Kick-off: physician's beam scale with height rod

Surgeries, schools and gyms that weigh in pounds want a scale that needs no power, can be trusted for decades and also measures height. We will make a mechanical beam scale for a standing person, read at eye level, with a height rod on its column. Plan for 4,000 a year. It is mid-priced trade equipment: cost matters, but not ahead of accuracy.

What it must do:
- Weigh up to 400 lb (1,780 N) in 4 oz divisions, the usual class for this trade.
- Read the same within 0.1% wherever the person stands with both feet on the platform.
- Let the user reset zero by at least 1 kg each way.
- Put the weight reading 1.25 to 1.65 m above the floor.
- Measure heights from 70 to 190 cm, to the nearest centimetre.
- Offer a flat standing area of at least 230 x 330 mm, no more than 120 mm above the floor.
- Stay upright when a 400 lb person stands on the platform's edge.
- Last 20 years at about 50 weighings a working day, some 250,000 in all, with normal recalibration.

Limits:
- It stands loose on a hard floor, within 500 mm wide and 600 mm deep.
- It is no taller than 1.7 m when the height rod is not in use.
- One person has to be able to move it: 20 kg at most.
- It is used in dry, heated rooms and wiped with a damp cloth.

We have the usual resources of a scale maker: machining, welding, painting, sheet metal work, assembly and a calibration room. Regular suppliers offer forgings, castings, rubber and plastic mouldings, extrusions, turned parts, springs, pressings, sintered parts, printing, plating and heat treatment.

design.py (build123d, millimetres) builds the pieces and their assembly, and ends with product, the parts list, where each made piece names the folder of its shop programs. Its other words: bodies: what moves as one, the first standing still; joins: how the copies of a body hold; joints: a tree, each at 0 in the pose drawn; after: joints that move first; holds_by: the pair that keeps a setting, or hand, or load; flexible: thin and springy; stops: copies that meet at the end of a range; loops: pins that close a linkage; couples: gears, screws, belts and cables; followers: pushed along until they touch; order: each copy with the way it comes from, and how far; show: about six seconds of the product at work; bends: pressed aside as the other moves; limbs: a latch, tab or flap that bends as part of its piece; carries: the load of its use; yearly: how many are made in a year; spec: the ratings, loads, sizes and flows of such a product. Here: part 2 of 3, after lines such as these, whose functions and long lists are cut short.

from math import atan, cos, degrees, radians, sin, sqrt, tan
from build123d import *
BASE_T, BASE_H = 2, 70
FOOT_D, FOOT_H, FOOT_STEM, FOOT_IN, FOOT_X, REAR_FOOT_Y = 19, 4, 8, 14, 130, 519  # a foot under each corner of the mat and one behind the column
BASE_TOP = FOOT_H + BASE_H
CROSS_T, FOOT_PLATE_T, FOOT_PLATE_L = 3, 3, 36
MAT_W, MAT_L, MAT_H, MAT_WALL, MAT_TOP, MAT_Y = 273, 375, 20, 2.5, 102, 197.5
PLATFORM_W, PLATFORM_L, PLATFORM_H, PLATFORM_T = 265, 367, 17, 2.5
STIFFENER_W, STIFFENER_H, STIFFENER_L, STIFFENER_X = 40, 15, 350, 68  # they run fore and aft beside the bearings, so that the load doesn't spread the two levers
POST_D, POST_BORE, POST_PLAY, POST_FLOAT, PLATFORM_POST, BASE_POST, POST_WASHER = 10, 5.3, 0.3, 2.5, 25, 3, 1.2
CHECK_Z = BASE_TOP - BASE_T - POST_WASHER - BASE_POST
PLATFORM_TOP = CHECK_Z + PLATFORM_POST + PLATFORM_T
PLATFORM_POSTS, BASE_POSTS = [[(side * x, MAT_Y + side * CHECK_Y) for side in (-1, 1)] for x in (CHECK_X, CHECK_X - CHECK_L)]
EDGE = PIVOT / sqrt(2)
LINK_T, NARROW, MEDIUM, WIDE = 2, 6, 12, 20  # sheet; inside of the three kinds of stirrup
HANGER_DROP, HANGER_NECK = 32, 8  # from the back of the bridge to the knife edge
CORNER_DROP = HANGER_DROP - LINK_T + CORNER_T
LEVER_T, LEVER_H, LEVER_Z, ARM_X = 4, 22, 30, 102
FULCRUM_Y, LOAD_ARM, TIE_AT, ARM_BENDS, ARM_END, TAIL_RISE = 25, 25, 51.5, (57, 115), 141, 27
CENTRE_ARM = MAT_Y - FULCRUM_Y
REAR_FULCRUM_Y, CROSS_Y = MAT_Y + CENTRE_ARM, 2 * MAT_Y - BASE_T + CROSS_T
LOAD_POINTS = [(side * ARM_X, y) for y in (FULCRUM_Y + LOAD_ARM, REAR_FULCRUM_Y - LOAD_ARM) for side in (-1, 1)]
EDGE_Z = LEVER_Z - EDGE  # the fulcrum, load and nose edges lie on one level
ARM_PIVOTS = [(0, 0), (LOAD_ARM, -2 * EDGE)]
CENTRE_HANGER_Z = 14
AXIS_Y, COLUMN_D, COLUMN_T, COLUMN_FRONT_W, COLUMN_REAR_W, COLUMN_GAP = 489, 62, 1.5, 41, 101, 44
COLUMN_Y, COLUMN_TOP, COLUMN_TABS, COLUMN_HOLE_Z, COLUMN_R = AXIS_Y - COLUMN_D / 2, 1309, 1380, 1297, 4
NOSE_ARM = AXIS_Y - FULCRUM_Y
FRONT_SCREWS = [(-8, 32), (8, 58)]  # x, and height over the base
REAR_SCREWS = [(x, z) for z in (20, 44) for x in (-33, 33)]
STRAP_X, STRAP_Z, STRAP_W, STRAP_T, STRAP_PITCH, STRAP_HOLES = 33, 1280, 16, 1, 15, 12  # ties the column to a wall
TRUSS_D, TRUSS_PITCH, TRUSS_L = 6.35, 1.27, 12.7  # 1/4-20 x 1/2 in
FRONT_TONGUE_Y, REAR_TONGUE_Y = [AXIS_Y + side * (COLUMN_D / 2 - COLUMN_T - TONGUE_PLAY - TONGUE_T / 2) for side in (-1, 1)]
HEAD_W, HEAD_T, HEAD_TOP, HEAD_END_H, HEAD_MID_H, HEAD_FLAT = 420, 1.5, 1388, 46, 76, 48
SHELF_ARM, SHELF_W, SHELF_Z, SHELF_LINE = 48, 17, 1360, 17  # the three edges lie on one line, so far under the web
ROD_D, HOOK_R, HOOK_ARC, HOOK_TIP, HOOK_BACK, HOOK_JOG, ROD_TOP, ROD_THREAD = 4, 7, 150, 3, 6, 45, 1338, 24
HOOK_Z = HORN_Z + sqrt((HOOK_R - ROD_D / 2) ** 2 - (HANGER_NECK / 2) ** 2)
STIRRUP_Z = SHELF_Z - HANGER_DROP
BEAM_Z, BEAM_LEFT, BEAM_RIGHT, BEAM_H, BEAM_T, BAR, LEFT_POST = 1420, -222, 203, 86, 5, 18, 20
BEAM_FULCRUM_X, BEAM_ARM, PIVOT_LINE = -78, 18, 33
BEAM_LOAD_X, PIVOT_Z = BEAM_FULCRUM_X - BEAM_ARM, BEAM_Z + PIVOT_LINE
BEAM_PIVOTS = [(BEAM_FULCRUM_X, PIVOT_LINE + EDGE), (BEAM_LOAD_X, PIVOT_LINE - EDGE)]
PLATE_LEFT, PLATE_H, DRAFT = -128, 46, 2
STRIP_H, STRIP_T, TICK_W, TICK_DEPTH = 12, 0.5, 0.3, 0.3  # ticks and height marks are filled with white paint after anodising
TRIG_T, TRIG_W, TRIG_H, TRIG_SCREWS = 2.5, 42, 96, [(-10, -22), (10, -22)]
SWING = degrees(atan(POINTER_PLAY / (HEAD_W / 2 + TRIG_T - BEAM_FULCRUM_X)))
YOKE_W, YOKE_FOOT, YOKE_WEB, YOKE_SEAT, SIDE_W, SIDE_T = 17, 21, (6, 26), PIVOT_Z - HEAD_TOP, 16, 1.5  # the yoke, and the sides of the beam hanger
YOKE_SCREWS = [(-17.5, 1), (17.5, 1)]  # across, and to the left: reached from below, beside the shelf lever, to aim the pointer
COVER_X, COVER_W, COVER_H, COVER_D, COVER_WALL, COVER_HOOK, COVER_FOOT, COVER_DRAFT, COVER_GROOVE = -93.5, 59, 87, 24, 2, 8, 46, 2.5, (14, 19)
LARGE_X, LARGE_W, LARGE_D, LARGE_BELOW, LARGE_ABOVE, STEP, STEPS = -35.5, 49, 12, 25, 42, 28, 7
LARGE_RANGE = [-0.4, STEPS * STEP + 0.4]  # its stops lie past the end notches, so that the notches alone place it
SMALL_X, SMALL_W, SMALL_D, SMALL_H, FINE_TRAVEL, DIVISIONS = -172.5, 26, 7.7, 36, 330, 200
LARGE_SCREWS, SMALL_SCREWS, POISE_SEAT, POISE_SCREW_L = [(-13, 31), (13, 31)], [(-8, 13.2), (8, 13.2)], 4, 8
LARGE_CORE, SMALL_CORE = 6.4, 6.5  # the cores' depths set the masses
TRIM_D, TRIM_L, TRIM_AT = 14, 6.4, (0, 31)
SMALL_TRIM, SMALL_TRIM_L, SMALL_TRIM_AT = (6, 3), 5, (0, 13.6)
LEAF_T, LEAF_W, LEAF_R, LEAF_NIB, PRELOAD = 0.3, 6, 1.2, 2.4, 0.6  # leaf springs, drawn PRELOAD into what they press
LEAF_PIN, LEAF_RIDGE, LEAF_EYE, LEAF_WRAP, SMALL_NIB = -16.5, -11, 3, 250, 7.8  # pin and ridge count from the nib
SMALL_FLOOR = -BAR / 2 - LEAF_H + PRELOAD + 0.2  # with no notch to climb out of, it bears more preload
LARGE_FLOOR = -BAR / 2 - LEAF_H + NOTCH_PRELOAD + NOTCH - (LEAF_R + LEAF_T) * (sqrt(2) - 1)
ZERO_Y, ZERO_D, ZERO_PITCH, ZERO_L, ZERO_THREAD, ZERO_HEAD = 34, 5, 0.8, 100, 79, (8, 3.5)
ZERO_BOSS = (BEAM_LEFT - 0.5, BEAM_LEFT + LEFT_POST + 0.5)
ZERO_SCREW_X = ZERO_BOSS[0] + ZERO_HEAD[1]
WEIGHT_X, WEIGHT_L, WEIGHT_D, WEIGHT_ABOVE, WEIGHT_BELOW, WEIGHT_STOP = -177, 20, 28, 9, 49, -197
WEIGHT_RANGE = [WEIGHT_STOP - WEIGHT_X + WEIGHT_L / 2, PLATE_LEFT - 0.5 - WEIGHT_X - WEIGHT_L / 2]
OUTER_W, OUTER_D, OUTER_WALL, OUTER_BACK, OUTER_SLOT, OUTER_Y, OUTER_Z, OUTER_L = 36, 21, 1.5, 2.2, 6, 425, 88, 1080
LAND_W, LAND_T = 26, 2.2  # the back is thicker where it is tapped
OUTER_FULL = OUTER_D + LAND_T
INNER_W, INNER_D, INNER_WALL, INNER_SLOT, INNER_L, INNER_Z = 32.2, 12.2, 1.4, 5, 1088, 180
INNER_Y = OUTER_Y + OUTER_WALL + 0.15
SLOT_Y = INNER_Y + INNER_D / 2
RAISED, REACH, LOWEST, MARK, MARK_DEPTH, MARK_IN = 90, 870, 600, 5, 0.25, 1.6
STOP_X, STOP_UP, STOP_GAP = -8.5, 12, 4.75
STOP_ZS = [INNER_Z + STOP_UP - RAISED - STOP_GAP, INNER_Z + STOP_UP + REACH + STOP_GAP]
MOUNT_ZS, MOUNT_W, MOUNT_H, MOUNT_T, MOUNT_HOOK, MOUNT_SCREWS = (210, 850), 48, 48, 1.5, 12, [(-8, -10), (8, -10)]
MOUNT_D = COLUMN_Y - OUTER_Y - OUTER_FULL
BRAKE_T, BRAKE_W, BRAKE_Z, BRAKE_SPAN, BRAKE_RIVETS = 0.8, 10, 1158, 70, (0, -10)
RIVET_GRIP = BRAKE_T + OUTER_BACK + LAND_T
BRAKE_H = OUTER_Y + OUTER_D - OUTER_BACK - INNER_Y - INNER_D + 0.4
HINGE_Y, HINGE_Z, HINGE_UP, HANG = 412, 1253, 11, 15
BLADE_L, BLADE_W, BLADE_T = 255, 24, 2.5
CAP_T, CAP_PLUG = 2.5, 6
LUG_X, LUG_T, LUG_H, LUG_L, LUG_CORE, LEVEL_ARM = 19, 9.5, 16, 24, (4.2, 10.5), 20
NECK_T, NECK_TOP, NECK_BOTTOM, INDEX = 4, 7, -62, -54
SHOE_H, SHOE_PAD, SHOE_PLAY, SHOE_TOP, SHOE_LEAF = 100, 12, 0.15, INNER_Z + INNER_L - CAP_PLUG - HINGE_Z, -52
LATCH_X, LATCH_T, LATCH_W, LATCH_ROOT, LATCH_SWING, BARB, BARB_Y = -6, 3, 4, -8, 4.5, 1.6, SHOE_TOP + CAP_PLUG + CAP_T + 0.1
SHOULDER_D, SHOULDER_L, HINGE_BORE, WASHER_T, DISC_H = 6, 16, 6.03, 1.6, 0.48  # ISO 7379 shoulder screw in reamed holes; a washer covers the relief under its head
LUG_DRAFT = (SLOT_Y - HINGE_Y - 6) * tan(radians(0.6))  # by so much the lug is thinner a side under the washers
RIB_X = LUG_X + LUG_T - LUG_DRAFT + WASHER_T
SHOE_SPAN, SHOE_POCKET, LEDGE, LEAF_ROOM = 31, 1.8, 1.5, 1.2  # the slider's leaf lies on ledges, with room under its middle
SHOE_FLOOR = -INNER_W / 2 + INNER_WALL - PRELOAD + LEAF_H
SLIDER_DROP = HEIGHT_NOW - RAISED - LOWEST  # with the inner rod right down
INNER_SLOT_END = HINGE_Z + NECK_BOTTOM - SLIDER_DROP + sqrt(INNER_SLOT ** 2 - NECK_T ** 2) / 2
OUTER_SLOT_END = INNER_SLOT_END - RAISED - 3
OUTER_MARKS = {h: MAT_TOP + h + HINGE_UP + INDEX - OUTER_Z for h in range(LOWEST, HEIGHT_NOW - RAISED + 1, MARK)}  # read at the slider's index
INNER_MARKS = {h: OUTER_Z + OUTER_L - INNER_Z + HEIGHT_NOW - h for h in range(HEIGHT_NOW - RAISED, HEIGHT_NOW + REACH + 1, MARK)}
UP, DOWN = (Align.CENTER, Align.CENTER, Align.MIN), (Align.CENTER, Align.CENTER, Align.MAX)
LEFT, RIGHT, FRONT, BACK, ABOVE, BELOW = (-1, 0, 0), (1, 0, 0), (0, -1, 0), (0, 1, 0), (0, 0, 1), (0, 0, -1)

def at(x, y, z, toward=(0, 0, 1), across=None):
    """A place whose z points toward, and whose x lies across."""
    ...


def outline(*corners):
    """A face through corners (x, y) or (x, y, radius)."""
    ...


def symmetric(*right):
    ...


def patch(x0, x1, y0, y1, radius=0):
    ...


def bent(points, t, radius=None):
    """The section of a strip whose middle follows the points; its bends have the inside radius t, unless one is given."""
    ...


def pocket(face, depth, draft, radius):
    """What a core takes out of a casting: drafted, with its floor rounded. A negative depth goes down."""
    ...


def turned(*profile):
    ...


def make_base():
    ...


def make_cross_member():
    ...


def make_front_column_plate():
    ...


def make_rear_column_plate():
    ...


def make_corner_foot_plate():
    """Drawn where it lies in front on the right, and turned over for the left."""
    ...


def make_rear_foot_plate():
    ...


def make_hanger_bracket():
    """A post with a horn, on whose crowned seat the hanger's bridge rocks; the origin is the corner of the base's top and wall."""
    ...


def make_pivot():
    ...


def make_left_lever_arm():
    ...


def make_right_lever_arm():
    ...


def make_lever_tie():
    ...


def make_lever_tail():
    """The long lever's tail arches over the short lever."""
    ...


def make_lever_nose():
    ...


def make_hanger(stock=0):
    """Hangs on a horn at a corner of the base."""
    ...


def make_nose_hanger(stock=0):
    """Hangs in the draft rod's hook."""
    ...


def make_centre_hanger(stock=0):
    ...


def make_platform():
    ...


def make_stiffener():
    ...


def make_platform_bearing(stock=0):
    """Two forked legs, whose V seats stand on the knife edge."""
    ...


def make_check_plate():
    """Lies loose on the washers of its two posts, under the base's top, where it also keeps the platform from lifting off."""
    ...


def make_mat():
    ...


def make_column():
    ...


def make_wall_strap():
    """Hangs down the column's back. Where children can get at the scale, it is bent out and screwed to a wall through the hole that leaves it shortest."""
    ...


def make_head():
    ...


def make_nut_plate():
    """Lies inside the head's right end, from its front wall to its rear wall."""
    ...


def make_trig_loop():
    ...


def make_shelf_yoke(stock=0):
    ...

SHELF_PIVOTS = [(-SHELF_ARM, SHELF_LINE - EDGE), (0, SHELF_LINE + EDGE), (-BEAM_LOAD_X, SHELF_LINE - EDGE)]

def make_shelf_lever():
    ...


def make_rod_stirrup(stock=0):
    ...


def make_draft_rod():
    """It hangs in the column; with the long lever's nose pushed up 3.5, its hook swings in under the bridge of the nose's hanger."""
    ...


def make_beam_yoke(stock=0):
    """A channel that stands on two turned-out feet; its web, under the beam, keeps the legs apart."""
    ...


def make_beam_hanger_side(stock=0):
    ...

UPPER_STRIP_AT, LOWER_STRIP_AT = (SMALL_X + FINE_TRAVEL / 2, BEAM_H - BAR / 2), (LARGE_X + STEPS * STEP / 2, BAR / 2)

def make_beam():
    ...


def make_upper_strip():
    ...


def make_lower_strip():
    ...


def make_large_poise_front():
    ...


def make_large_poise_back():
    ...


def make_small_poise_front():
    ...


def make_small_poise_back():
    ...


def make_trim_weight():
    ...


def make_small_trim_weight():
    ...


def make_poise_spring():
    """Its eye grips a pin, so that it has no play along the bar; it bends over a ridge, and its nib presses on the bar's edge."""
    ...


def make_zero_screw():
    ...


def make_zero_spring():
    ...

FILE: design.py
def zero_weight_outline():
    x, slot, roof = WEIGHT_D / 2, BEAM_T / 2 + 0.5, BAR + 2 - ZERO_Y
    # The rear leg is short, so that the weight goes over the bar
    return outline((-x, WEIGHT_ABOVE, 2), (-x, -WEIGHT_BELOW, 2), (-slot, -WEIGHT_BELOW, 1), (-slot, roof, 1), (slot, roof, 1), (slot, roof - 14, 1), (x, roof - 14, 2), (x, WEIGHT_ABOVE, 2))


def make_zero_weight():
    with BuildPart() as weight:
        with BuildSketch():
            add(zero_weight_outline())
            Circle(ZERO_D / 2, mode=Mode.SUBTRACT)  # M5
        extrude(amount=WEIGHT_L / 2, both=True)
    return weight.part

def cover_outside():
    x = COVER_W / 2
    with BuildPart() as cover:
        with BuildSketch():
            add(symmetric((x, 0), (x, COVER_H, 4)))
        extrude(amount=COVER_D, taper=COVER_DRAFT)
        fillet(cover.edges().group_by(Axis.Z)[-1].filter_by(lambda edge: edge.center().Y > 2), 2.5)
        drop = (COVER_D - COVER_WALL) * tan(radians(COVER_DRAFT))  # the outer wall reaches down to the head, so that the half stands upright
        extrude(patch(-COVER_FOOT / 2, COVER_FOOT / 2, -drop, 10), COVER_D, taper=COVER_DRAFT)
        extrude(Pos(Z=COVER_D) * patch(-COVER_W, COVER_W, *COVER_GROOVE), -0.6, taper=45, mode=Mode.SUBTRACT)
    return cover.part


def make_beam_cover():
    x, inner, under = COVER_W / 2, COVER_W / 2 - COVER_WALL, -HEAD_T - 0.2
    with BuildPart() as cover:
        add(cover_outside())
        add(pocket(patch(-inner, inner, -5, COVER_H - COVER_WALL, 2), COVER_D - COVER_WALL, COVER_DRAFT, 0.8), mode=Mode.SUBTRACT)
        extrude(patch(-COVER_W, COVER_W, BEAM_Z - HEAD_TOP - 8, BEAM_Z - HEAD_TOP + PLATE_H + 4), 7, taper=3, mode=Mode.SUBTRACT)
        with BuildSketch():  # hooks that snap through the head
            add(outline((inner + 0.1, 2), (inner + 0.1, under - 2.6), (inner + 1.1, under - 2.6), (x + 0.5, under - 0.5), (x + 0.5, under), (x - 0.3, under), (x - 0.3, 2)))
            mirror(about=Plane.YZ)
        extrude(amount=COVER_HOOK, taper=0.6)
    return cover.part


# Height rod

def mark_length(height):
    return 24 if height % 50 == 0 else 14 if height % 10 == 0 else 8


def engraved(rod, width, marks):
    """V grooves across the front face, y = 0, from its right edge."""
    with BuildPart() as part:
        add(rod)
        for length in sorted({mark_length(h) for h in marks}):
            with BuildSketch(Plane.YZ.offset(width / 2 - MARK_IN)):
                with Locations(*[(0, z) for h, z in marks.items() if mark_length(h) == length]):
                    Rectangle(MARK_DEPTH * sqrt(2), MARK_DEPTH * sqrt(2), rotation=45)
            extrude(amount=-length, mode=Mode.SUBTRACT)
    return part.part


def outer_section():
    x, rib, back = OUTER_W / 2 - OUTER_WALL, INNER_Y - OUTER_Y + INNER_D + 0.45, OUTER_D - OUTER_BACK
    room = symmetric((x, OUTER_WALL, 0.5), (x, rib, 0.5), (x - 3, rib, 0.6), (x - 3, rib + 1.5, 0.6), (x, rib + 1.5, 0.5), (x, back, 0.5))
    return symmetric((OUTER_W / 2, 0, 1.5), (OUTER_W / 2, OUTER_D, 1.5), (LAND_W / 2 + LAND_T, OUTER_D, 1), (LAND_W / 2, OUTER_FULL, 1)) - room


OUTER_TAPS = [(STOP_X, z - OUTER_Z) for z in STOP_ZS] + [(x, z + dz - OUTER_Z) for z in MOUNT_ZS for x, dz in MOUNT_SCREWS]
OUTER_RIVETS = [(0, BRAKE_Z + dz - OUTER_Z) for dz in BRAKE_RIVETS]


def make_outer_rod():
    section = outer_section()
    with BuildPart() as rod:
        extrude(section, OUTER_L)
        with BuildSketch(Plane.YZ):  # for the slider's neck
            SlotArc(Edge.make_line((SLOT_Y - OUTER_Y, OUTER_SLOT_END - OUTER_Z), (SLOT_Y - OUTER_Y, OUTER_L + 5)), OUTER_SLOT)
        extrude(amount=OUTER_W, mode=Mode.SUBTRACT)
        with BuildSketch(Plane.XZ.offset(-OUTER_FULL)):
            with Locations(*OUTER_TAPS):  # M4
                Circle(2)
            with Locations(*OUTER_RIVETS):
                Circle(1.55)
        extrude(amount=OUTER_BACK + LAND_T, mode=Mode.SUBTRACT)
    return engraved(rod.part, OUTER_W, OUTER_MARKS)


def inner_section():
    x = INNER_W / 2
    return patch(-x, x, 0, INNER_D, 1.2) - patch(INNER_WALL - x, x - INNER_WALL, INNER_WALL, INNER_D - INNER_WALL, 0.5)


def make_inner_rod():
    section = inner_section()
    with BuildPart() as rod:
        extrude(section, INNER_L)
        with BuildSketch(Plane.YZ):  # for the slider's neck
            SlotArc(Edge.make_line((INNER_D / 2, INNER_SLOT_END - INNER_Z), (INNER_D / 2, INNER_L + 5)), INNER_SLOT)
        extrude(amount=INNER_W, mode=Mode.SUBTRACT)
        with Locations(Location((STOP_X, INNER_D, STOP_UP), (-90, 0, 0))):  # for the M3 stop screw
            Hole(1.6, INNER_WALL)
    return engraved(rod.part, INNER_W, INNER_MARKS)


def make_rod_cap():
    """Closes the slot and stops the slider, whose latch comes up through it and hooks over its top."""
    w, d = INNER_W - 2 * INNER_WALL - 0.2, INNER_D - 2 * INNER_WALL - 0.2
    with BuildPart() as cap:
        with BuildSketch():
            RectangleRounded(INNER_W, INNER_D, 1.2)
        extrude(amount=CAP_T, taper=5)
        with BuildSketch():  # plug
            RectangleRounded(w, d, 1)
        extrude(amount=-CAP_PLUG / 2)
        with BuildSketch(Plane.XY.offset(-CAP_PLUG / 2)):
            RectangleRounded(w, d, 1)
        extrude(amount=-CAP_PLUG / 2, taper=6)
        add(pocket(Pos(Z=-CAP_PLUG) * patch(1.6 - w / 2, w / 2 - 1.6, 1.6 - d / 2, d / 2 - 1.6, 1), CAP_PLUG, 1.5, 0.6), mode=Mode.SUBTRACT)
        extrude(patch(LATCH_X - 0.3, LATCH_X + LATCH_T + BARB + 1.4, -LATCH_W / 2 - 0.25, LATCH_W / 2 + 0.25, 0.3), CAP_T, mode=Mode.SUBTRACT)
    return cap.part


def make_rod_bracket():
    t, z = MOUNT_T, (MOUNT_H - MOUNT_T) / 2
    with BuildPart() as bracket:
        with BuildSketch(Plane.YZ):
            add(bent([(MOUNT_D, -z), (t / 2, -z), (t / 2, z), (MOUNT_D - t / 2, z), (MOUNT_D - t / 2, MOUNT_HOOK - 6)], t))
        extrude(amount=MOUNT_W / 2, both=True)
        with BuildSketch(Plane.XZ):
            with Locations(*MOUNT_SCREWS):
                Circle(2.25)
        extrude(amount=-t, mode=Mode.SUBTRACT)
        with BuildSketch(Plane.XZ.offset(-MOUNT_D)):  # drops over an M5 screw
            SlotArc(Edge.make_line((0, 0), (0, MOUNT_HOOK - 0.2)), 5.4)
        extrude(amount=t, mode=Mode.SUBTRACT)
    return bracket.part


def make_rod_spring():
    """A bow that presses the inner rod against the outer rod's front wall; the origin is its upper rivet."""
    y, root = -BRAKE_T / 2, BRAKE_RIVETS[-1] - 8
    with BuildPart() as spring:
        with BuildSketch(Plane.YZ):
            add(bent([(y, 6), (y, root), (-BRAKE_H - y - 0.04, root - BRAKE_SPAN / 2), (y + 0.05, root - BRAKE_SPAN), (y - 1, root - BRAKE_SPAN - 5)], BRAKE_T, 4 * BRAKE_T))
        extrude(amount=BRAKE_W / 2, both=True)
        with Locations(*[Location((0, 0, z), (90, 0, 0)) for z in BRAKE_RIVETS]):
            Hole(1.55)
    return spring.part


def make_slider_spring():
    x, y = SHOE_SPAN / 2, LEAF_T / 2
    with BuildPart() as leaf:
        with BuildSketch():
            add(bent([(-x, y), (-LEAF_NIB, y), (0, y + LEAF_NIB), (LEAF_NIB, y), (x, y)], LEAF_T, LEAF_R))
        extrude(amount=LEAF_W / 2, both=True)
    return leaf.part


def slider_pocket():
    """The room of the slider's spring, open to the front."""
    x = SHOE_SPAN / 2
    with BuildPart() as room:
        with BuildSketch(Pos(SHOE_FLOOR, SHOE_LEAF, -SHOE_POCKET) * Rot(Z=90)):
            add(symmetric((x - LEDGE - 2, -LEAF_ROOM, 1), (x - LEDGE, -0.04), (x + 0.2, -0.04), (x + 0.2, 3)))
        extrude(amount=LEAF_W + 1, taper=-0.6)
    return room.part

def lug_core(start, depth):
    w, h = LUG_CORE
    return pocket(Pos(LUG_X + LUG_T / 2, 0, start) * patch(-w / 2, w / 2, -h / 2, h / 2, 1.5), depth, 0.6, 0.5)


def lug_rear_core():
    return lug_core(-5, SLOT_Y - HINGE_Y - 1.5)


def slider_moulding():
    """x across the rod, y up from the headpiece's hinge, z forward from the slot."""
    right, bottom, high = INNER_W / 2 - INNER_WALL - 0.05, SHOE_TOP - SHOE_H, INNER_D / 2 - INNER_WALL - SHOE_PLAY
    left, face, core, tip = 0.4 - right, LATCH_X + LATCH_T, SHOE_FLOOR + LEAF_ROOM + 1.4, SLOT_Y - HINGE_Y + LUG_L
    step, lug = face + 2, patch(LUG_X, LUG_X + LUG_T, -LUG_H / 2, LUG_H / 2, 1.5)
    with BuildPart() as slider:
        with BuildSketch():  # the shoe, which bears on a pad at each end
            add(outline((left, bottom, 1), (right, bottom, 1), (right, SHOE_TOP, 1), (step, SHOE_TOP, 1), (step, LATCH_ROOT), (left, LATCH_ROOT, 1)))
        extrude(amount=high, taper=1)
        extrude(Pos(Z=high) * patch(left - 1, right + 1, bottom + SHOE_PAD, SHOE_TOP - SHOE_PAD), -0.3, taper=45, mode=Mode.SUBTRACT)
        with BuildSketch(Plane.XY.offset(1.5)):
            add(patch(core, right - 2.5, bottom + 2.5, LATCH_ROOT - 2.5, 1.5))
            add(patch(step + 2.5, right - 2.5, LATCH_ROOT, SHOE_TOP - 2.5, 1.5))
        extrude(amount=high, taper=-2, mode=Mode.SUBTRACT)
        with BuildSketch():  # the latch, which is pushed to the right
            add(outline((LATCH_X, LATCH_ROOT - 1), (face, LATCH_ROOT - 1), (face, BARB_Y + 7.5, 1), (LATCH_X, BARB_Y + 7.5, 1), (LATCH_X, BARB_Y + 4.5), (LATCH_X - BARB, BARB_Y + 0.8), (LATCH_X - BARB, BARB_Y), (LATCH_X, BARB_Y)))
        extrude(amount=LATCH_W / 2)
        with BuildSketch():  # the neck, with a rib that spreads the lug's load along it
            add(outline((right - 2, NECK_BOTTOM), (LUG_X + LUG_T - 2, NECK_BOTTOM, 3), (LUG_X + LUG_T - 2, NECK_TOP - 1), (LUG_X + 2, NECK_TOP), (right - 2, NECK_TOP)))
        extrude(amount=NECK_T / 2)
        extrude(patch(LUG_X, LUG_X + 3, INDEX + 8, 0, 0.8), 5, taper=0.6)
        extrude(lug, 5, taper=0.6)
        mirror(about=Plane.XY)
        extrude(lug, tip, taper=0.6)
        extrude(outline((LUG_X - 0.5, INDEX, 0.4), (LUG_X + 6, INDEX - 2.5, 0.6), (LUG_X + 6, INDEX + 2.5, 0.6)), SLOT_Y - OUTER_Y, taper=1)  # the index, level with the outer rod's scale
        add([slider_pocket(), lug_rear_core(), lug_core(tip, -LUG_L - 4)], mode=Mode.SUBTRACT)
    return slider.part


def make_slider():
    with BuildPart() as slider:
        add(slider_moulding())
        with Locations(Location((LUG_X + LUG_T, 0, SLOT_Y - HINGE_Y), (0, 90, 0))):
            Hole(HINGE_BORE / 2, LUG_T)
        with Locations(Location((LUG_X + LUG_T / 2, 0, SLOT_Y - HINGE_Y + LEVEL_ARM), (90, 0, 0))):  # M3, for the screw that stops the headpiece level
            Hole(1.5, LUG_H)
    return slider.part

def make_headpiece():
    """As it stands when level, with the hinge on the x axis and the inner face of its rib on x = 0."""
    t, under, ear = BLADE_T, -HINGE_UP, 2 * BLADE_T + 0.5 - HINGE_UP
    with BuildPart() as piece:
        with BuildSketch(Plane.XZ.offset(-8)):
            add(bent([(t - BLADE_W, under + t / 2), (t / 2, under + t / 2), (t / 2, 10)], t))
        extrude(amount=BLADE_L + 8)
        fillet(piece.edges().filter_by(Axis.Z).group_by(Axis.X)[0].sort_by(Axis.Y)[0], 4)
        with BuildSketch(Plane.YZ):
            add(outline((-BLADE_L, under), (under, under), (under, ear), (8, ear, 4), (8, 9, 6), (-30, 9, 40), (-BLADE_L, under + 12, 2)))
            Circle(HINGE_BORE / 2, mode=Mode.SUBTRACT)
        extrude(amount=BLADE_W, both=True, mode=Mode.INTERSECT)
    return piece.part


# Bought parts: screws bear on z = 0 and point down, the others stand on z = 0

def make_screw(d, length, head, height, socket=0):
    with BuildPart() as screw:
        Cylinder(head / 2, height, align=UP)
        fillet(screw.edges().group_by(Axis.Z)[-1], 0.3 if socket else 0.6 * height)
        with BuildSketch(Plane.XY.offset(height)):
            if socket:
                RegularPolygon(socket / 2, 6, major_radius=False)
            else:
                Rectangle(0.9 * d, 0.2 * d)
                Rectangle(0.2 * d, 0.9 * d)
        extrude(amount=-0.55 * height, mode=Mode.SUBTRACT)
        Cylinder(d / 2, length, align=DOWN)
    return screw.part


def make_hexagon(flats, height, bore=0, shank=None):
    with BuildPart() as part:
        with BuildSketch():
            RegularPolygon(flats / 2, 6, major_radius=False)
        extrude(amount=height)
        if bore:
            Hole(bore / 2)
        if shank:
            Cylinder(shank[0] / 2, shank[1], align=DOWN)
    return part.part


def make_washer(bore, outside, t):
    return turned((bore / 2, 0), (outside / 2, 0), (outside / 2, t), (bore / 2, t))


def make_standoff():
    flats = 5.5
    with BuildPart() as standoff:
        Cylinder(0.59 * flats, WIDE, align=UP)
        chamfer(standoff.edges().filter_by(GeomType.CIRCLE), 0.08 * flats)
        with BuildSketch():
            RegularPolygon(flats / 2, 6, major_radius=False, rotation=30)
        extrude(amount=WIDE, mode=Mode.INTERSECT)
        Hole(1.5)
    return standoff.part


def make_lock_nut(d, flats, body, height):
    with BuildPart() as nut:
        add(make_hexagon(flats, body, d))
        add(turned((d / 2, body), (0.47 * flats, body), (0.47 * flats, height, 0.5), (d / 2, height)))
    return nut.part


def make_disc_spring():
    return turned((5, 0), (5, 0.4), (2.6, 0.7), (2.6, 0.3))


def make_button_screw(length):
    with BuildPart() as screw:
        add(turned((0, 2.75), (1.9, 2.75), (4.3, 1.1, 3), (4.75, 0.4), (4.75, 0), (2.5, 0), (2.5, -length), (0, -length)))
        with BuildSketch(Plane.XY.offset(2.75)):
            RegularPolygon(1.5, 6, major_radius=False)
        extrude(amount=-1.6, mode=Mode.SUBTRACT)
    return screw.part


def make_shoulder_screw():
    r, end = SHOULDER_D / 2, -SHOULDER_L
    with BuildPart() as screw:
        add(make_screw(3.9, SHOULDER_L + 2.4, 10, 4.5, socket=3))
        add(turned((0, 0), (r - 0.2, 0), (r - 0.2, -2), (r, -2), (r, end + 0.2), (r - 0.2, end), (0, end)))
        add(turned((0, end - 2.4), (2.5, end - 2.4), (2.5, end - 9), (2, end - 9.5), (0, end - 9.5)))
    return screw.part


def make_set_screw(length):
    with BuildPart() as screw:
        Cylinder(1.5, length, align=DOWN)
        chamfer(screw.edges().group_by(Axis.Z)[0], 0.4)
        with BuildSketch():
            RegularPolygon(0.75, 6, major_radius=False)
        extrude(amount=-2, mode=Mode.SUBTRACT)
    return screw.part


def make_rivet():
    return turned((0, 1.8), (1.8, 1.4), (2.6, 0), (1.5, 0), (1.5, -RIVET_GRIP), (2.6, -RIVET_GRIP), (1.8, -RIVET_GRIP - 1.4), (0, -RIVET_GRIP - 1.8))


def make_foot():
    r, top = FOOT_STEM / 2, FOOT_H + FOOT_PLATE_T
    return turned((0, 0), (FOOT_D / 2 - 1, 0, 1), (FOOT_D / 2, FOOT_H), (r, FOOT_H), (r, top), (r + 0.7, top), (r - 1, top + 4), (0, top + 4))


def make_retaining_ring():
    with BuildPart() as ring:
        add(make_washer(4, 9, 0.7))
        extrude(symmetric((1.7, 0), (2.6, 5)), 0.7, mode=Mode.SUBTRACT)
    return ring.part


if __name__ == "__main__":
    def front(x, height, out=0.0):
        return at(x, AXIS_Y - out, BEAM_Z + height, FRONT, RIGHT)

    def back(x, height, out=0.0):
        return at(x, AXIS_Y + out, BEAM_Z + height, BACK, LEFT)

    pivot, tie, hanger, bracket = make_pivot(), make_lever_tie(), make_hanger(), make_hanger_bracket()
    bearing, stiffener, check_plate, foot, corner_plate = make_platform_bearing(), make_stiffener(), make_check_plate(), make_foot(), make_corner_foot_plate()
    hanger_side, cover, poise_spring, upper_strip, lower_strip, mount = make_beam_hanger_side(), make_beam_cover(), make_poise_spring(), make_upper_strip(), make_lower_strip(), make_rod_bracket()
    truss, short_screw, poise_screw = make_screw(TRUSS_D, TRUSS_L, 14.3, 3.8), make_screw(3, 6, 5.6, 2.4), make_screw(3, POISE_SCREW_L, 5.6, 2.4)
    m4x6, m4x8, m5_nut = make_screw(4, 6, 8, 3.1), make_screw(4, 8, 8, 3.1), make_lock_nut(5, 8, 4.7, 6.2)
    lock_washer, large_washer = make_washer(6.6, 12, 0.6), make_washer(POST_BORE, 15, POST_WASHER)

    front_lever, rear_lever = Pos(0, FULCRUM_Y, LEVER_Z), Pos(0, REAR_FULCRUM_Y, LEVER_Z) * Rot(Z=180)
    levers, under_top, diamond = (front_lever, rear_lever), BASE_TOP - BASE_T, Rot(X=45)
    shelf = at(0, AXIS_Y, SHELF_Z + SHELF_LINE, BELOW, FRONT)
    large, small = (LARGE_X, BAR / 2), (SMALL_X, BEAM_H - BAR / 2)
    column_holes = [at(x, COLUMN_Y, BASE_TOP + z, FRONT) for x, z in FRONT_SCREWS] + [at(x, COLUMN_Y + COLUMN_D, BASE_TOP + z, BACK) for x, z in REAR_SCREWS]
    corners = [lever * Pos(0, -FULCRUM_Y, FOOT_H + FOOT_PLATE_T / 2 - LEVER_Z) * Rot(Y=turn) for lever in levers for turn in (180, 0)]
    feet = [(-FOOT_X, FOOT_IN), (FOOT_X, FOOT_IN), (FOOT_X, 2 * MAT_Y - FOOT_IN), (-FOOT_X, 2 * MAT_Y - FOOT_IN), (0, REAR_FOOT_Y)]
    nut_x = LUG_X + LUG_DRAFT - WASHER_T
    zero_z, rod_back, hinge = BEAM_Z + ZERO_Y, OUTER_Y + OUTER_FULL, at(0, HINGE_Y, HINGE_Z, RIGHT)

    assembly = Compound(children=[
        Pos(Z=BASE_TOP) * make_base(),  # Base
        at(0, CROSS_Y, under_top, FRONT, RIGHT) * make_cross_member(),  # Cross member
        *[lever * Pos(x, BASE_T - FULCRUM_Y, under_top - LEVER_Z) * bracket for lever in levers for x in (-ARM_X, ARM_X)],  # Hanger bracket
        at(0, FRONT_TONGUE_Y, under_top, FRONT, RIGHT) * make_front_column_plate(),  # Front column plate
        at(0, REAR_TONGUE_Y, under_top, FRONT, RIGHT) * make_rear_column_plate(),  # Rear column plate
        *[corner * corner_plate for corner in corners],  # Corner foot plate
        Pos(Z=FOOT_H + FOOT_PLATE_T / 2) * make_rear_foot_plate(),  # Rear foot plate
        *[Pos(x, y) * foot for x, y in feet],  # Foot
        *[lever * Pos(X=-ARM_X) * make_left_lever_arm() for lever in levers],  # Left lever arm
        *[lever * Pos(X=ARM_X) * make_right_lever_arm() for lever in levers],  # Right lever arm
        *[lever * Pos(Y=TIE_AT) * tie for lever in levers],  # Lever tie
        front_lever * make_lever_tail(),  # Lever tail
        rear_lever * make_lever_nose(),  # Lever nose
        *[lever * Pos(x, y, z) * diamond * pivot for y, z in ARM_PIVOTS for lever in levers for x in (-ARM_X, ARM_X)],  # Pivot
        front_lever * Pos(0, CENTRE_ARM, TAIL_RISE) * diamond * pivot,  # Pivot-9
        rear_lever * Pos(Y=CENTRE_ARM) * diamond * pivot,  # Pivot-10
        front_lever * Pos(Y=NOSE_ARM) * diamond * pivot,  # Pivot-11
        *[shelf * Pos(0, y, z) * diamond * pivot for y, z in SHELF_PIVOTS],  # Pivot
        *[at(x, AXIS_Y, BEAM_Z + height, ABOVE, BACK) * diamond * pivot for x, height in BEAM_PIVOTS],  # Pivot
        *[lever * at(x, 0, CORNER_DROP - EDGE, BELOW, LEFT) * hanger for lever in levers for x in (-ARM_X, ARM_X)],  # Hanger
        front_lever * at(0, NOSE_ARM, HANGER_DROP - EDGE, BELOW, LEFT) * make_nose_hanger(),  # Nose hanger
        Pos(0, MAT_Y, CENTRE_HANGER_Z) * make_centre_hanger(),  # Centre hanger
        Pos(0, MAT_Y, PLATFORM_TOP) * make_platform(),  # Platform
        *[Pos(x, MAT_Y, PLATFORM_TOP - PLATFORM_T - STIFFENER_H) * stiffener for x in (-STIFFENER_X, STIFFENER_X)],  # Stiffener
        *[at(x, y, PLATFORM_TOP - PLATFORM_T, BELOW, RIGHT) * bearing for x, y in LOAD_POINTS],  # Platform bearing
        *[Pos(x / 2 + x0 / 2, y, CHECK_Z) * check_plate for (x, y), (x0, _) in zip(PLATFORM_POSTS, BASE_POSTS)],  # Check plate
        *[Pos(x, y, CHECK_Z) * make_washer(POST_BORE, POST_D, PLATFORM_POST) for x, y in PLATFORM_POSTS],  # Platform post
        *[Pos(x, y, CHECK_Z) * make_washer(POST_BORE, POST_D, BASE_POST) for x, y in BASE_POSTS],  # Base post
        *[Pos(x, y, PLATFORM_TOP) * make_button_screw(40) for x, y in PLATFORM_POSTS],  # Platform post screw
        *[Pos(x, y, BASE_TOP) * make_button_screw(16) for x, y in BASE_POSTS],  # Base post screw
        *[at(x, y, CHECK_Z, BELOW) * large_washer for x, y in PLATFORM_POSTS + BASE_POSTS],  # Large washer
        *[at(x, y, under_top, BELOW) * large_washer for x, y in BASE_POSTS],  # Large washer
        *[at(x, y, CHECK_Z - POST_WASHER, BELOW) * m5_nut for x, y in PLATFORM_POSTS + BASE_POSTS],  # Post nut
        Pos(0, MAT_Y, MAT_TOP - MAT_H) * make_mat(),  # Mat
        Pos(0, COLUMN_Y, BASE_TOP) * make_column(),  # Column
        *[hole * lock_washer for hole in column_holes],  # Toothed washer
        *[hole * Pos(Z=0.6) * truss for hole in column_holes],  # Column screw
        Pos(0, AXIS_Y, HEAD_TOP) * make_head(),  # Head
        Pos(HEAD_W / 2 - HEAD_T, AXIS_Y, HEAD_TOP) * make_nut_plate(),  # Nut plate
        at(SHELF_ARM, AXIS_Y, HEAD_TOP - HEAD_T, BELOW, FRONT) * make_shelf_yoke(),  # Shelf yoke
        shelf * make_shelf_lever(),  # Shelf lever
        at(0, AXIS_Y, STIRRUP_Z, ABOVE, BACK) * make_rod_stirrup(),  # Rod stirrup
        Pos(0, AXIS_Y, HOOK_Z) * make_draft_rod(),  # Draft rod
        at(0, AXIS_Y, STIRRUP_Z, BELOW) * make_hexagon(7, 3.2, 4),  # Rod nut
        Pos(0, AXIS_Y, STIRRUP_Z + LINK_T) * make_lock_nut(4, 7, 3.2, 5),  # Lock nut
        at(BEAM_FULCRUM_X, AXIS_Y, HEAD_TOP, ABOVE, BACK) * make_beam_yoke(),  # Beam yoke
        *[at(BEAM_FULCRUM_X - left, AXIS_Y + y, HEAD_TOP - HEAD_T, BELOW) * short_screw for y, left in YOKE_SCREWS],  # Yoke screw
        *[side(BEAM_LOAD_X, (PIVOT_Z + SHELF_Z) / 2 - BEAM_Z, WIDE / 2) * hanger_side for side in (front, back)],  # Beam hanger side
        back(BEAM_LOAD_X, (PIVOT_Z + SHELF_Z) / 2 - BEAM_Z, -WIDE / 2) * make_standoff(),  # Standoff
        *[side(BEAM_LOAD_X, (PIVOT_Z + SHELF_Z) / 2 - BEAM_Z, WIDE / 2 + SIDE_T) * short_screw for side in (front, back)],  # Short screw
        front(0, 0) * make_beam(),  # Beam
        *[side(*UPPER_STRIP_AT, BEAM_T / 2 - STRIP_T - 0.1) * upper_strip for side in (front, back)],  # Upper strip
        *[side(*LOWER_STRIP_AT, BEAM_T / 2 - STRIP_T - 0.1) * lower_strip for side in (front, back)],  # Lower strip
        front(*large) * make_large_poise_front(),  # Large poise front
        back(*large) * make_large_poise_back(),  # Large poise back
        front(*large) * Pos(*TRIM_AT, LARGE_CORE) * make_trim_weight(),  # Trim weight
        front(*small) * make_small_poise_front(),  # Small poise front
        back(*small) * make_small_poise_back(),  # Small poise back
        front(*small) * Pos(*SMALL_TRIM_AT, SMALL_CORE) * make_small_trim_weight(),  # Small trim weight
        *[back(*large) * Pos(x, y, POISE_SEAT) * poise_screw for x, y in LARGE_SCREWS],  # Poise screw
        *[back(*small) * Pos(x, y, POISE_SEAT) * poise_screw for x, y in SMALL_SCREWS],  # Poise screw

        front(*large) * Rot(X=180) * Pos(Y=LARGE_FLOOR) * poise_spring,  # Poise spring-1
        front(*small) * Pos(SMALL_NIB, SMALL_FLOOR) * poise_spring,  # Poise spring-2
        at(ZERO_SCREW_X, AXIS_Y, zero_z, LEFT) * make_zero_screw(),  # Zero screw
        at(ZERO_SCREW_X, AXIS_Y, zero_z, RIGHT) * make_zero_spring(),  # Zero spring
        at(ZERO_BOSS[1], AXIS_Y, zero_z, RIGHT, FRONT) * make_retaining_ring(),  # Retaining ring
        at(WEIGHT_X, AXIS_Y, zero_z, RIGHT, BACK) * make_zero_weight(),  # Zero weight
        *[side(COVER_X, HEAD_TOP - BEAM_Z) * cover for side in (front, back)],  # Beam cover
        Pos(HEAD_W / 2, AXIS_Y, HEAD_TOP) * make_trig_loop(),  # Trig loop
        *[at(HEAD_W / 2 + TRIG_T, AXIS_Y + y, HEAD_TOP + z, RIGHT) * m4x8 for y, z in TRIG_SCREWS],  # Trig loop screw
        *[at(0, COLUMN_Y + COLUMN_T, z + MOUNT_HOOK, BACK) * turned((2.5, -0.9), (3.2, -0.9), (3.2, 0), (4.35, 0), (4.35, 2), (2.5, 2)) for z in MOUNT_ZS],  # Clinch nut
        at(STRAP_X, COLUMN_Y + COLUMN_D - COLUMN_T, STRAP_Z, FRONT) * turned((2.5, -0.9), (3.2, -0.9), (3.2, 0), (4.35, 0), (4.35, 2), (2.5, 2)),  # Clinch nut-3
        *[at(0, COLUMN_Y - MOUNT_T, z + MOUNT_HOOK, FRONT, RIGHT) * make_hexagon(8, 3.5, shank=(5, 10)) for z in MOUNT_ZS],  # Mounting screw
        at(STRAP_X, COLUMN_Y + COLUMN_D + STRAP_T, STRAP_Z, BACK, LEFT) * make_hexagon(8, 3.5, shank=(5, 10)),  # Mounting screw-3
        at(STRAP_X, COLUMN_Y + COLUMN_D, STRAP_Z, BACK, LEFT) * make_wall_strap(),  # Wall strap
        *[Pos(0, rod_back, z) * mount for z in MOUNT_ZS],  # Rod bracket
        Pos(0, OUTER_Y, OUTER_Z) * make_outer_rod(),  # Outer rod
        *[at(x, rod_back + MOUNT_T, z + dz, BACK) * m4x6 for z in MOUNT_ZS for x, dz in MOUNT_SCREWS],  # Bracket screw
        *[at(STOP_X, rod_back, z, BACK) * m4x8 for z in STOP_ZS],  # End screw
        Pos(0, OUTER_Y + OUTER_D - OUTER_BACK, BRAKE_Z) * make_rod_spring(),  # Rod spring
        *[at(0, rod_back, BRAKE_Z + dz, BACK) * make_rivet() for dz in BRAKE_RIVETS],  # Rivet
        Pos(0, INNER_Y, INNER_Z) * make_inner_rod(),  # Inner rod
        at(STOP_X, INNER_Y + INNER_D, INNER_Z + STOP_UP, BACK) * make_screw(3, 6, 5.5, 3, socket=2.5),  # Stop screw
        at(STOP_X, INNER_Y + INNER_D - INNER_WALL, INNER_Z + STOP_UP, FRONT) * make_hexagon(5.5, 2.4, 3),  # Stop nut

        Pos(0, SLOT_Y, INNER_Z + INNER_L) * make_rod_cap(),  # Rod cap
        at(0, SLOT_Y, HINGE_Z, FRONT, RIGHT) * make_slider(),  # Slider
        at(SHOE_FLOOR, SLOT_Y + SHOE_POCKET - LEAF_W / 2 - 0.1, HINGE_Z + SHOE_LEAF, FRONT, ABOVE) * make_slider_spring(),  # Slider spring
        Pos(RIB_X, HINGE_Y, HINGE_Z) * Rot(X=90 - HANG) * make_headpiece(),  # Headpiece
        *[hinge * Pos(Z=x) * make_washer(6.4, 12, WASHER_T) for x in (RIB_X - WASHER_T, RIB_X + BLADE_T, nut_x)],  # Hinge washer
        hinge * Pos(Z=RIB_X + BLADE_T + WASHER_T) * make_shoulder_screw(),  # Hinge screw
        at(nut_x, HINGE_Y, HINGE_Z, LEFT) * make_disc_spring(),  # Disc spring
        at(nut_x - DISC_H, HINGE_Y, HINGE_Z, LEFT) * m5_nut,  # Hinge nut
        Pos(LUG_X + LUG_T / 2, HINGE_Y - LEVEL_ARM, HINGE_Z - HINGE_UP + BLADE_T + LUG_H) * make_set_screw(LUG_H),  # Level screw
    ])


def copies(piece, *numbers):
    return [f"{piece}-{n}" for n in numbers or [1]]


def made(material, finish, *names, **more):
    return {name: {"folder": name.lower().replace(" ", "_"), "material": material, "finish": finish, **more} for name in names}


def thread(male, d, pitch, z0, z1):
    return [{"male": male, "d": d, "pitch": pitch, "from": [0, 0, z0], "to": [0, 0, z1]}]


def put(names, way=None, travel=None, **more):
    return {"put": [names] if isinstance(names, str) else names, **({"from": way, "travel": travel} if way else {}), **more}


def group(name, path, *steps):
    return [{"group": name, "steps": list(steps)}, put("@" + name, **({"path": path} if path else {}))]


WHITE, GLOSS = "#f4f1ee paint", "#30363a paint"
ZERO_TURNS = [travel * 360 / ZERO_PITCH for travel in WEIGHT_RANGE]
ARMS = [f"{side} lever arm-{n}" for n in (1, 2) for side in ("Left", "Right")]
FOOT_PLATES = copies("Corner foot plate", 1, 2, 3, 4) + ["Rear foot plate-1"]

product = {
    "name": "Physician beam scale with height rod",
    "yearly": 4000,
    "pieces": {
        **made("steel DC01", WHITE, "Base", "Column", "Head", "Stiffener", "Platform bearing", "Shelf yoke"),
        **made("mild steel S235", WHITE, "Cross member", "Hanger bracket", "Front column plate", "Rear column plate", "Nut plate", "Trig loop"),
        **made("structural steel S355", WHITE, "Platform", "Corner foot plate", "Rear foot plate"),
        **made("structural steel S355", "blackened steel", "Left lever arm", "Right lever arm", "Lever tie"),
        **made("mild steel S235", "blackened steel", "Lever tail", "Lever nose"),
        **made("tool steel O1", "steel", "Pivot"),
        **made("structural steel S355", "zinc steel", "Hanger"),
        **made("steel DC01", "zinc steel", "Nose hanger", "Centre hanger", "Check plate", "Shelf lever", "Rod stirrup", "Beam yoke", "Beam hanger side", "Wall strap"),
        **made("mild steel S235", "zinc steel", "Trim weight", "Small trim weight"),
        **made("structural steel S355", "zinc steel", "Draft rod", threads=thread(True, ROD_D, 0.7, ROD_TOP - HOOK_Z, ROD_TOP - HOOK_Z - ROD_THREAD)),
        **made("PP", "#0e0c0e plastic", "Mat"),
        **made("ABS", "#30363a plastic", "Beam cover", "Rod cap"),
        **made("aluminium A380", "#f2eee8 paint", "Beam"),
        **made("aluminium 5052-H32", "#26282a anodised", "Upper strip", "Lower strip"),
        **made("zinc", GLOSS, "Large poise front", "Large poise back"),
        **made("aluminium A380", GLOSS, "Small poise front", "Small poise back"),
        **made("stainless spring steel 301", "stainless steel", "Poise spring", "Slider spring", "Rod spring", flexible=True),
        **made("cold-heading steel C10C", "zinc steel", "Zero screw", threads=thread(True, ZERO_D, ZERO_PITCH, -ZERO_L, ZERO_THREAD - ZERO_L)),
        **made("stainless steel 304", "stainless steel", "Zero spring"),
        **made("sintered steel", GLOSS, "Zero weight", threads=thread(False, ZERO_D, ZERO_PITCH, -WEIGHT_L / 2, WEIGHT_L / 2)),
        **made("aluminium 6063-T6", "#16161a anodised", "Outer rod"),
        **made("aluminium 6063-T6", "#59636a anodised", "Inner rod"),
        **made("steel DC01", "black paint", "Rod bracket"),
        **made("acetal (POM)", "black plastic", "Slider"),
        **made("aluminium 5052-H32", "#30363a anodised", "Headpiece"),
        "Foot": {"bought": "push-in rubber foot 19 x 4, for an 8 mm hole in 3 mm plate", "material": "rubber", "finish": "black rubber", "grams": 2},
        "Platform post": {"bought": "round spacer M5 x 25, plain, outside 10, zinc-plated steel", "material": "free-cutting steel", "finish": "zinc steel", "grams": 11},
        "Base post": {"bought": "round spacer M5 x 3, plain, outside 10, zinc-plated steel", "material": "free-cutting steel", "finish": "zinc steel", "grams": 1.3},
        "Large washer": {"bought": "large or penny washer ISO7093 M5, 15 x 1.2, zinc steel", "material": "mild steel", "finish": "zinc steel", "grams": 1.5},
        "Disc spring": {"bought": "disc spring DIN 2093 B, 10 x 5.2 x 0.4, 209 N", "material": "spring steel 51CrV4", "finish": "phosphated, dark grey", "grams": 0.18, "flexible": True},
        "Hinge screw": {"bought": "socket head shoulder screw ISO 7379, shoulder 6 x 16, thread M5", "material": "alloy steel 12.9", "finish": "blackened steel", "grams": 7.3,
                        "threads": thread(True, 5, 0.8, -SHOULDER_L - 2.4, -SHOULDER_L - 9.5)},
        "Column screw": {"bought": "truss head screw 1/4-20 x 1/2 in", "material": "steel", "finish": "zinc steel", "grams": 7, "threads": thread(True, TRUSS_D, TRUSS_PITCH, 0, -TRUSS_L)},
        "Toothed washer": {"bought": "toothed lock washer 1/4 in", "material": "spring steel", "finish": "zinc steel", "grams": 0.3},
        "Standoff": {"bought": "hexagon standoff M3 x 20, female-female, 5.5 across flats, brass", "material": "brass", "finish": "brass", "grams": 3.5,
                     "threads": thread(False, 3, 0.5, 0, WIDE / 2) + thread(False, 3, 0.5, WIDE, WIDE / 2)},
        **{name: {"bought": size} for name, size in {
            "Rod nut": "ISO4032 M4", "Lock nut": "ISO10511 M4", "Yoke screw": "ISO7045 M3x6", "Short screw": "ISO7045 M3x6", "Poise screw": "ISO7045 M3x8",
            "Retaining ring": "DIN6799 4", "Trig loop screw": "ISO7045 M4x8", "Clinch nut": "CLINCH M5", "Mounting screw": "ISO4017 M5x10", "Rivet": "RIVET 3x5.2",
            "Bracket screw": "ISO7045 M4x6", "End screw": "ISO7045 M4x8", "Stop screw": "ISO4762 M3x6", "Stop nut": "ISO4032 M3", "Hinge washer": "ISO7089 M6",
            "Hinge nut": "ISO7040 M5", "Level screw": "ISO4026 M3x16", "Platform post screw": "ISO7380 M5x40", "Base post screw": "ISO7380 M5x16", "Post nut": "ISO7040 M5"}.items()},
    },
    "bodies": {
        "frame": ["Base-1"],  # with the four corner hangers, which rock on their horns, and the check plates, which swing on their posts
        "long lever": ARMS[:2] + ["Lever tie-1", "Lever tail-1"] + copies("Pivot", 1, 2, 5, 6, 9, 11),
        "short lever": ARMS[2:] + ["Lever tie-2", "Lever nose-1"] + copies("Pivot", 3, 4, 7, 8, 10),
        "centre hanger": ["Centre hanger-1"],
        "platform": ["Platform-1", "Mat-1"] + copies("Stiffener", 1, 2) + copies("Platform bearing", 1, 2, 3, 4) + [f"{piece}-{n}" for piece in ("Platform post", "Platform post screw", "Large washer", "Post nut") for n in (1, 2)],
        "draft rod": ["Draft rod-1", "Rod stirrup-1", "Rod nut-1", "Lock nut-1", "Nose hanger-1"],  # the hanger rocks in the rod's hook
        "shelf lever": ["Shelf lever-1"] + copies("Pivot", 12, 13, 14),
        "beam hanger": copies("Beam hanger side", 1, 2) + ["Standoff-1"] + copies("Short screw", 1, 2),
        "beam": ["Beam-1", "Zero spring-1"] + copies("Pivot", 15, 16) + copies("Upper strip", 1, 2) + copies("Lower strip", 1, 2),
        "large poise": ["Large poise front-1", "Large poise back-1", "Trim weight-1", "Poise spring-1"] + copies("Poise screw", 1, 2),
        "small poise": ["Small poise front-1", "Small poise back-1", "Small trim weight-1", "Poise spring-2"] + copies("Poise screw", 3, 4),
        "zero screw": ["Zero screw-1", "Retaining ring-1"],
        "zero weight": ["Zero weight-1"],
        "inner rod": ["Inner rod-1", "Stop screw-1", "Stop nut-1", "Rod cap-1"],
        "slider": ["Slider-1", "Slider spring-1", "Disc spring-1", "Hinge screw-1", "Hinge nut-1", "Level screw-1"] + copies("Hinge washer", 1, 2, 3),
        "headpiece": ["Headpiece-1"],
    },
    "joins": [
        # MIG fillets in a jig; those of the cross member also shut the corners beside it
        *[[name, "Base-1", "weld"] for name in ["Cross member-1", "Front column plate-1", "Rear column plate-1"] + copies("Hanger bracket", 1, 2, 3, 4) + FOOT_PLATES],
        *[[name, "Cross member-1", "weld"] for name in copies("Hanger bracket", 3, 4) + copies("Corner foot plate", 3, 4)],
        *[[f"Hanger bracket-{n}", f"Corner foot plate-{n}", "weld"] for n in (1, 2, 3, 4)],
        ["Rear foot plate-1", "Rear column plate-1", "weld"],
        *[[arm, other, "weld"] for arm in ARMS[:2] for other in ("Lever tie-1", "Lever tail-1")],
        *[[arm, other, "weld"] for arm in ARMS[2:] for other in ("Lever tie-2", "Lever nose-1")],
        ["Nut plate-1", "Head-1", "weld"],
        *[[name, "Platform-1", "weld"] for name in copies("Stiffener", 1, 2) + copies("Platform bearing", 1, 2, 3, 4)],
        # Spot welds
        ["Head-1", "Column-1", "weld"], ["Shelf yoke-1", "Head-1", "weld"],
        *[[f"Pivot-{n + 1}", ARMS[n % 4], "press"] for n in range(8)],
        *[[f"Pivot-{n}", lever, "press"] for lever, numbers in (("Lever tail-1", (9, 11)), ("Lever nose-1", (10,)), ("Shelf lever-1", (12, 13, 14)), ("Beam-1", (15, 16))) for n in numbers],
        *[[f"Hanger-{n}", f"Hanger bracket-{n}", "rests"] for n in (1, 2, 3, 4)],
        ["Nose hanger-1", "Draft rod-1", "linked"],
        *[[f"Foot-{n}", plate, "snap"] for n, plate in enumerate(FOOT_PLATES, 1)],
        ["Mat-1", "Platform-1", "rests"],
        *[[name, "Beam-1", "glue"] for name in copies("Upper strip", 1, 2) + copies("Lower strip", 1, 2)],
        ["Trim weight-1", "Large poise front-1", "glue"], ["Small trim weight-1", "Small poise front-1", "glue"],
        *[[name, "Head-1", "snap"] for name in copies("Beam cover", 1, 2)],
        *[[name, "Column-1", "press"] for name in copies("Clinch nut", 1, 2, 3)],
        ["Rod cap-1", "Inner rod-1", "glue"],
        # The poise screws, the end screws and the stop nut go in with thread-locking compound
    ],
    "joints": [
        # Each hinge of the weighing train is a knife edge that its load keeps in a V
        {"name": "beam", "type": "hinge", "on": "frame", "moves": "beam", "at": [BEAM_FULCRUM_X, AXIS_Y, PIVOT_Z], "axis": BACK, "range": [-SWING, SWING], "holds_by": "load"},
        {"name": "beam hanger", "type": "hinge", "on": "beam", "moves": "beam hanger", "at": [BEAM_LOAD_X, AXIS_Y, PIVOT_Z], "axis": BACK},
        {"name": "shelf lever", "type": "hinge", "on": "frame", "moves": "shelf lever", "at": [SHELF_ARM, AXIS_Y, SHELF_Z], "axis": BACK},
        {"name": "draft rod", "type": "hinge", "on": "shelf lever", "moves": "draft rod", "at": [0, AXIS_Y, SHELF_Z], "axis": BACK},
        {"name": "long lever", "type": "hinge", "on": "frame", "moves": "long lever", "at": [0, FULCRUM_Y, EDGE_Z], "axis": RIGHT},
        {"name": "short lever", "type": "hinge", "on": "frame", "moves": "short lever", "at": [0, REAR_FULCRUM_Y, EDGE_Z], "axis": RIGHT},
        {"name": "centre hanger", "type": "hinge", "on": "long lever", "moves": "centre hanger", "at": [0, MAT_Y, LEVER_Z + TAIL_RISE + EDGE], "axis": RIGHT},
        # The platform stands on four knife edges: the front two are its hinge, and it follows a rear one
        {"name": "platform", "type": "hinge", "on": "long lever", "moves": "platform", "at": [0, FULCRUM_Y + LOAD_ARM, EDGE_Z], "axis": RIGHT, "range": [-0.5, 0.5]},
        {"name": "large poise", "type": "slide", "on": "beam", "moves": "large poise", "at": [LARGE_X, AXIS_Y, BEAM_Z + BAR / 2], "axis": RIGHT, "range": LARGE_RANGE, "holds_by": ["Poise spring-1", "Beam-1"]},
        {"name": "small poise", "type": "slide", "on": "beam", "moves": "small poise", "at": [SMALL_X, AXIS_Y, BEAM_Z + BEAM_H - BAR / 2], "axis": RIGHT, "range": [0, FINE_TRAVEL], "holds_by": ["Poise spring-2", "Beam-1"]},
        {"name": "zero screw", "type": "hinge", "on": "beam", "moves": "zero screw", "at": [ZERO_BOSS[1], AXIS_Y, BEAM_Z + ZERO_Y], "axis": LEFT, "range": ZERO_TURNS, "holds_by": ["Zero spring-1", "Zero screw-1"]},
        {"name": "zero weight", "type": "slide", "on": "beam", "moves": "zero weight", "at": [WEIGHT_X, AXIS_Y, BEAM_Z + ZERO_Y], "axis": RIGHT, "range": WEIGHT_RANGE},
        {"name": "inner rod", "type": "slide", "on": "frame", "moves": "inner rod", "at": [0, SLOT_Y, OUTER_Z + OUTER_L - 50], "axis": ABOVE, "range": [-RAISED, REACH], "holds_by": ["Rod spring-1", "Inner rod-1"]},
        {"name": "slider", "type": "slide", "on": "inner rod", "moves": "slider", "at": [0, SLOT_Y, HINGE_Z + SHOE_LEAF], "axis": ABOVE, "range": [-SLIDER_DROP, 0], "after": {"inner rod": -RAISED, "latch": LATCH_SWING}, "holds_by": ["Slider spring-1", "Inner rod-1"]},
        {"name": "headpiece", "type": "hinge", "on": "slider", "moves": "headpiece", "at": [RIB_X, HINGE_Y, HINGE_Z], "axis": LEFT, "range": [-HANG - 0.4, 90 - HANG], "holds_by": ["Hinge washer-1", "Headpiece-1"]},
    ],
    "loops": [
        {"between": ["beam hanger", "shelf lever"], "at": [BEAM_LOAD_X, AXIS_Y, SHELF_Z], "axis": BACK},
        {"between": ["draft rod", "long lever"], "at": [0, AXIS_Y, EDGE_Z], "axis": RIGHT, "type": "ball"},
        {"between": ["centre hanger", "short lever"], "at": [0, MAT_Y, EDGE_Z], "axis": RIGHT},
    ],
    "followers": [{"joint": "platform", "between": ["Platform bearing-3", "Pivot-8"], "toward": -1}],
    "couples": [{"follows": "zero weight", "drive": "zero screw", "ratio": ZERO_PITCH / 360, "between": ["Zero weight-1", "Zero screw-1"]}],
    "limbs": [{"name": "latch", "of": "Slider-1", "box": [[LATCH_X - BARB - 0.5, LATCH_ROOT + 0.5, -LATCH_W], [LATCH_X + LATCH_T + 0.5, BARB_Y + 8, LATCH_W]],
               "at": [LATCH_X + LATCH_T / 2, SLOT_Y, HINGE_Z + LATCH_ROOT + 0.5], "axis": BACK, "range": [0, LATCH_SWING]}],
    "bends": [["Poise spring-1", "Beam-1"], ["Poise spring-2", "Beam-1"], ["Slider spring-1", "Inner rod-1"], ["Rod spring-1", "Inner rod-1"]],
    "stops": [
        *[{"joint": "beam", "at": angle, "between": ["Beam-1", "Trig loop-1"]} for angle in (-SWING, SWING)],
        {"joint": "inner rod", "at": -RAISED, "between": ["Stop screw-1", "End screw-1"]},
        {"joint": "inner rod", "at": REACH, "between": ["Stop screw-1", "End screw-2"]},
        {"joint": "slider", "at": -SLIDER_DROP, "between": ["Slider-1", "Inner rod-1"]},
        {"joint": "headpiece", "at": 90 - HANG, "between": ["Headpiece-1", "Level screw-1"]},
    ],
    "order": [
        *group("base", None, put("Base-1"), put("Cross member-1", BELOW, 80), put(copies("Hanger bracket", 1, 2, 3, 4), BELOW, 80), put("Rear column plate-1", BELOW, 150), put("Front column plate-1", BELOW, 150),
               put(FOOT_PLATES, BELOW, 15)),
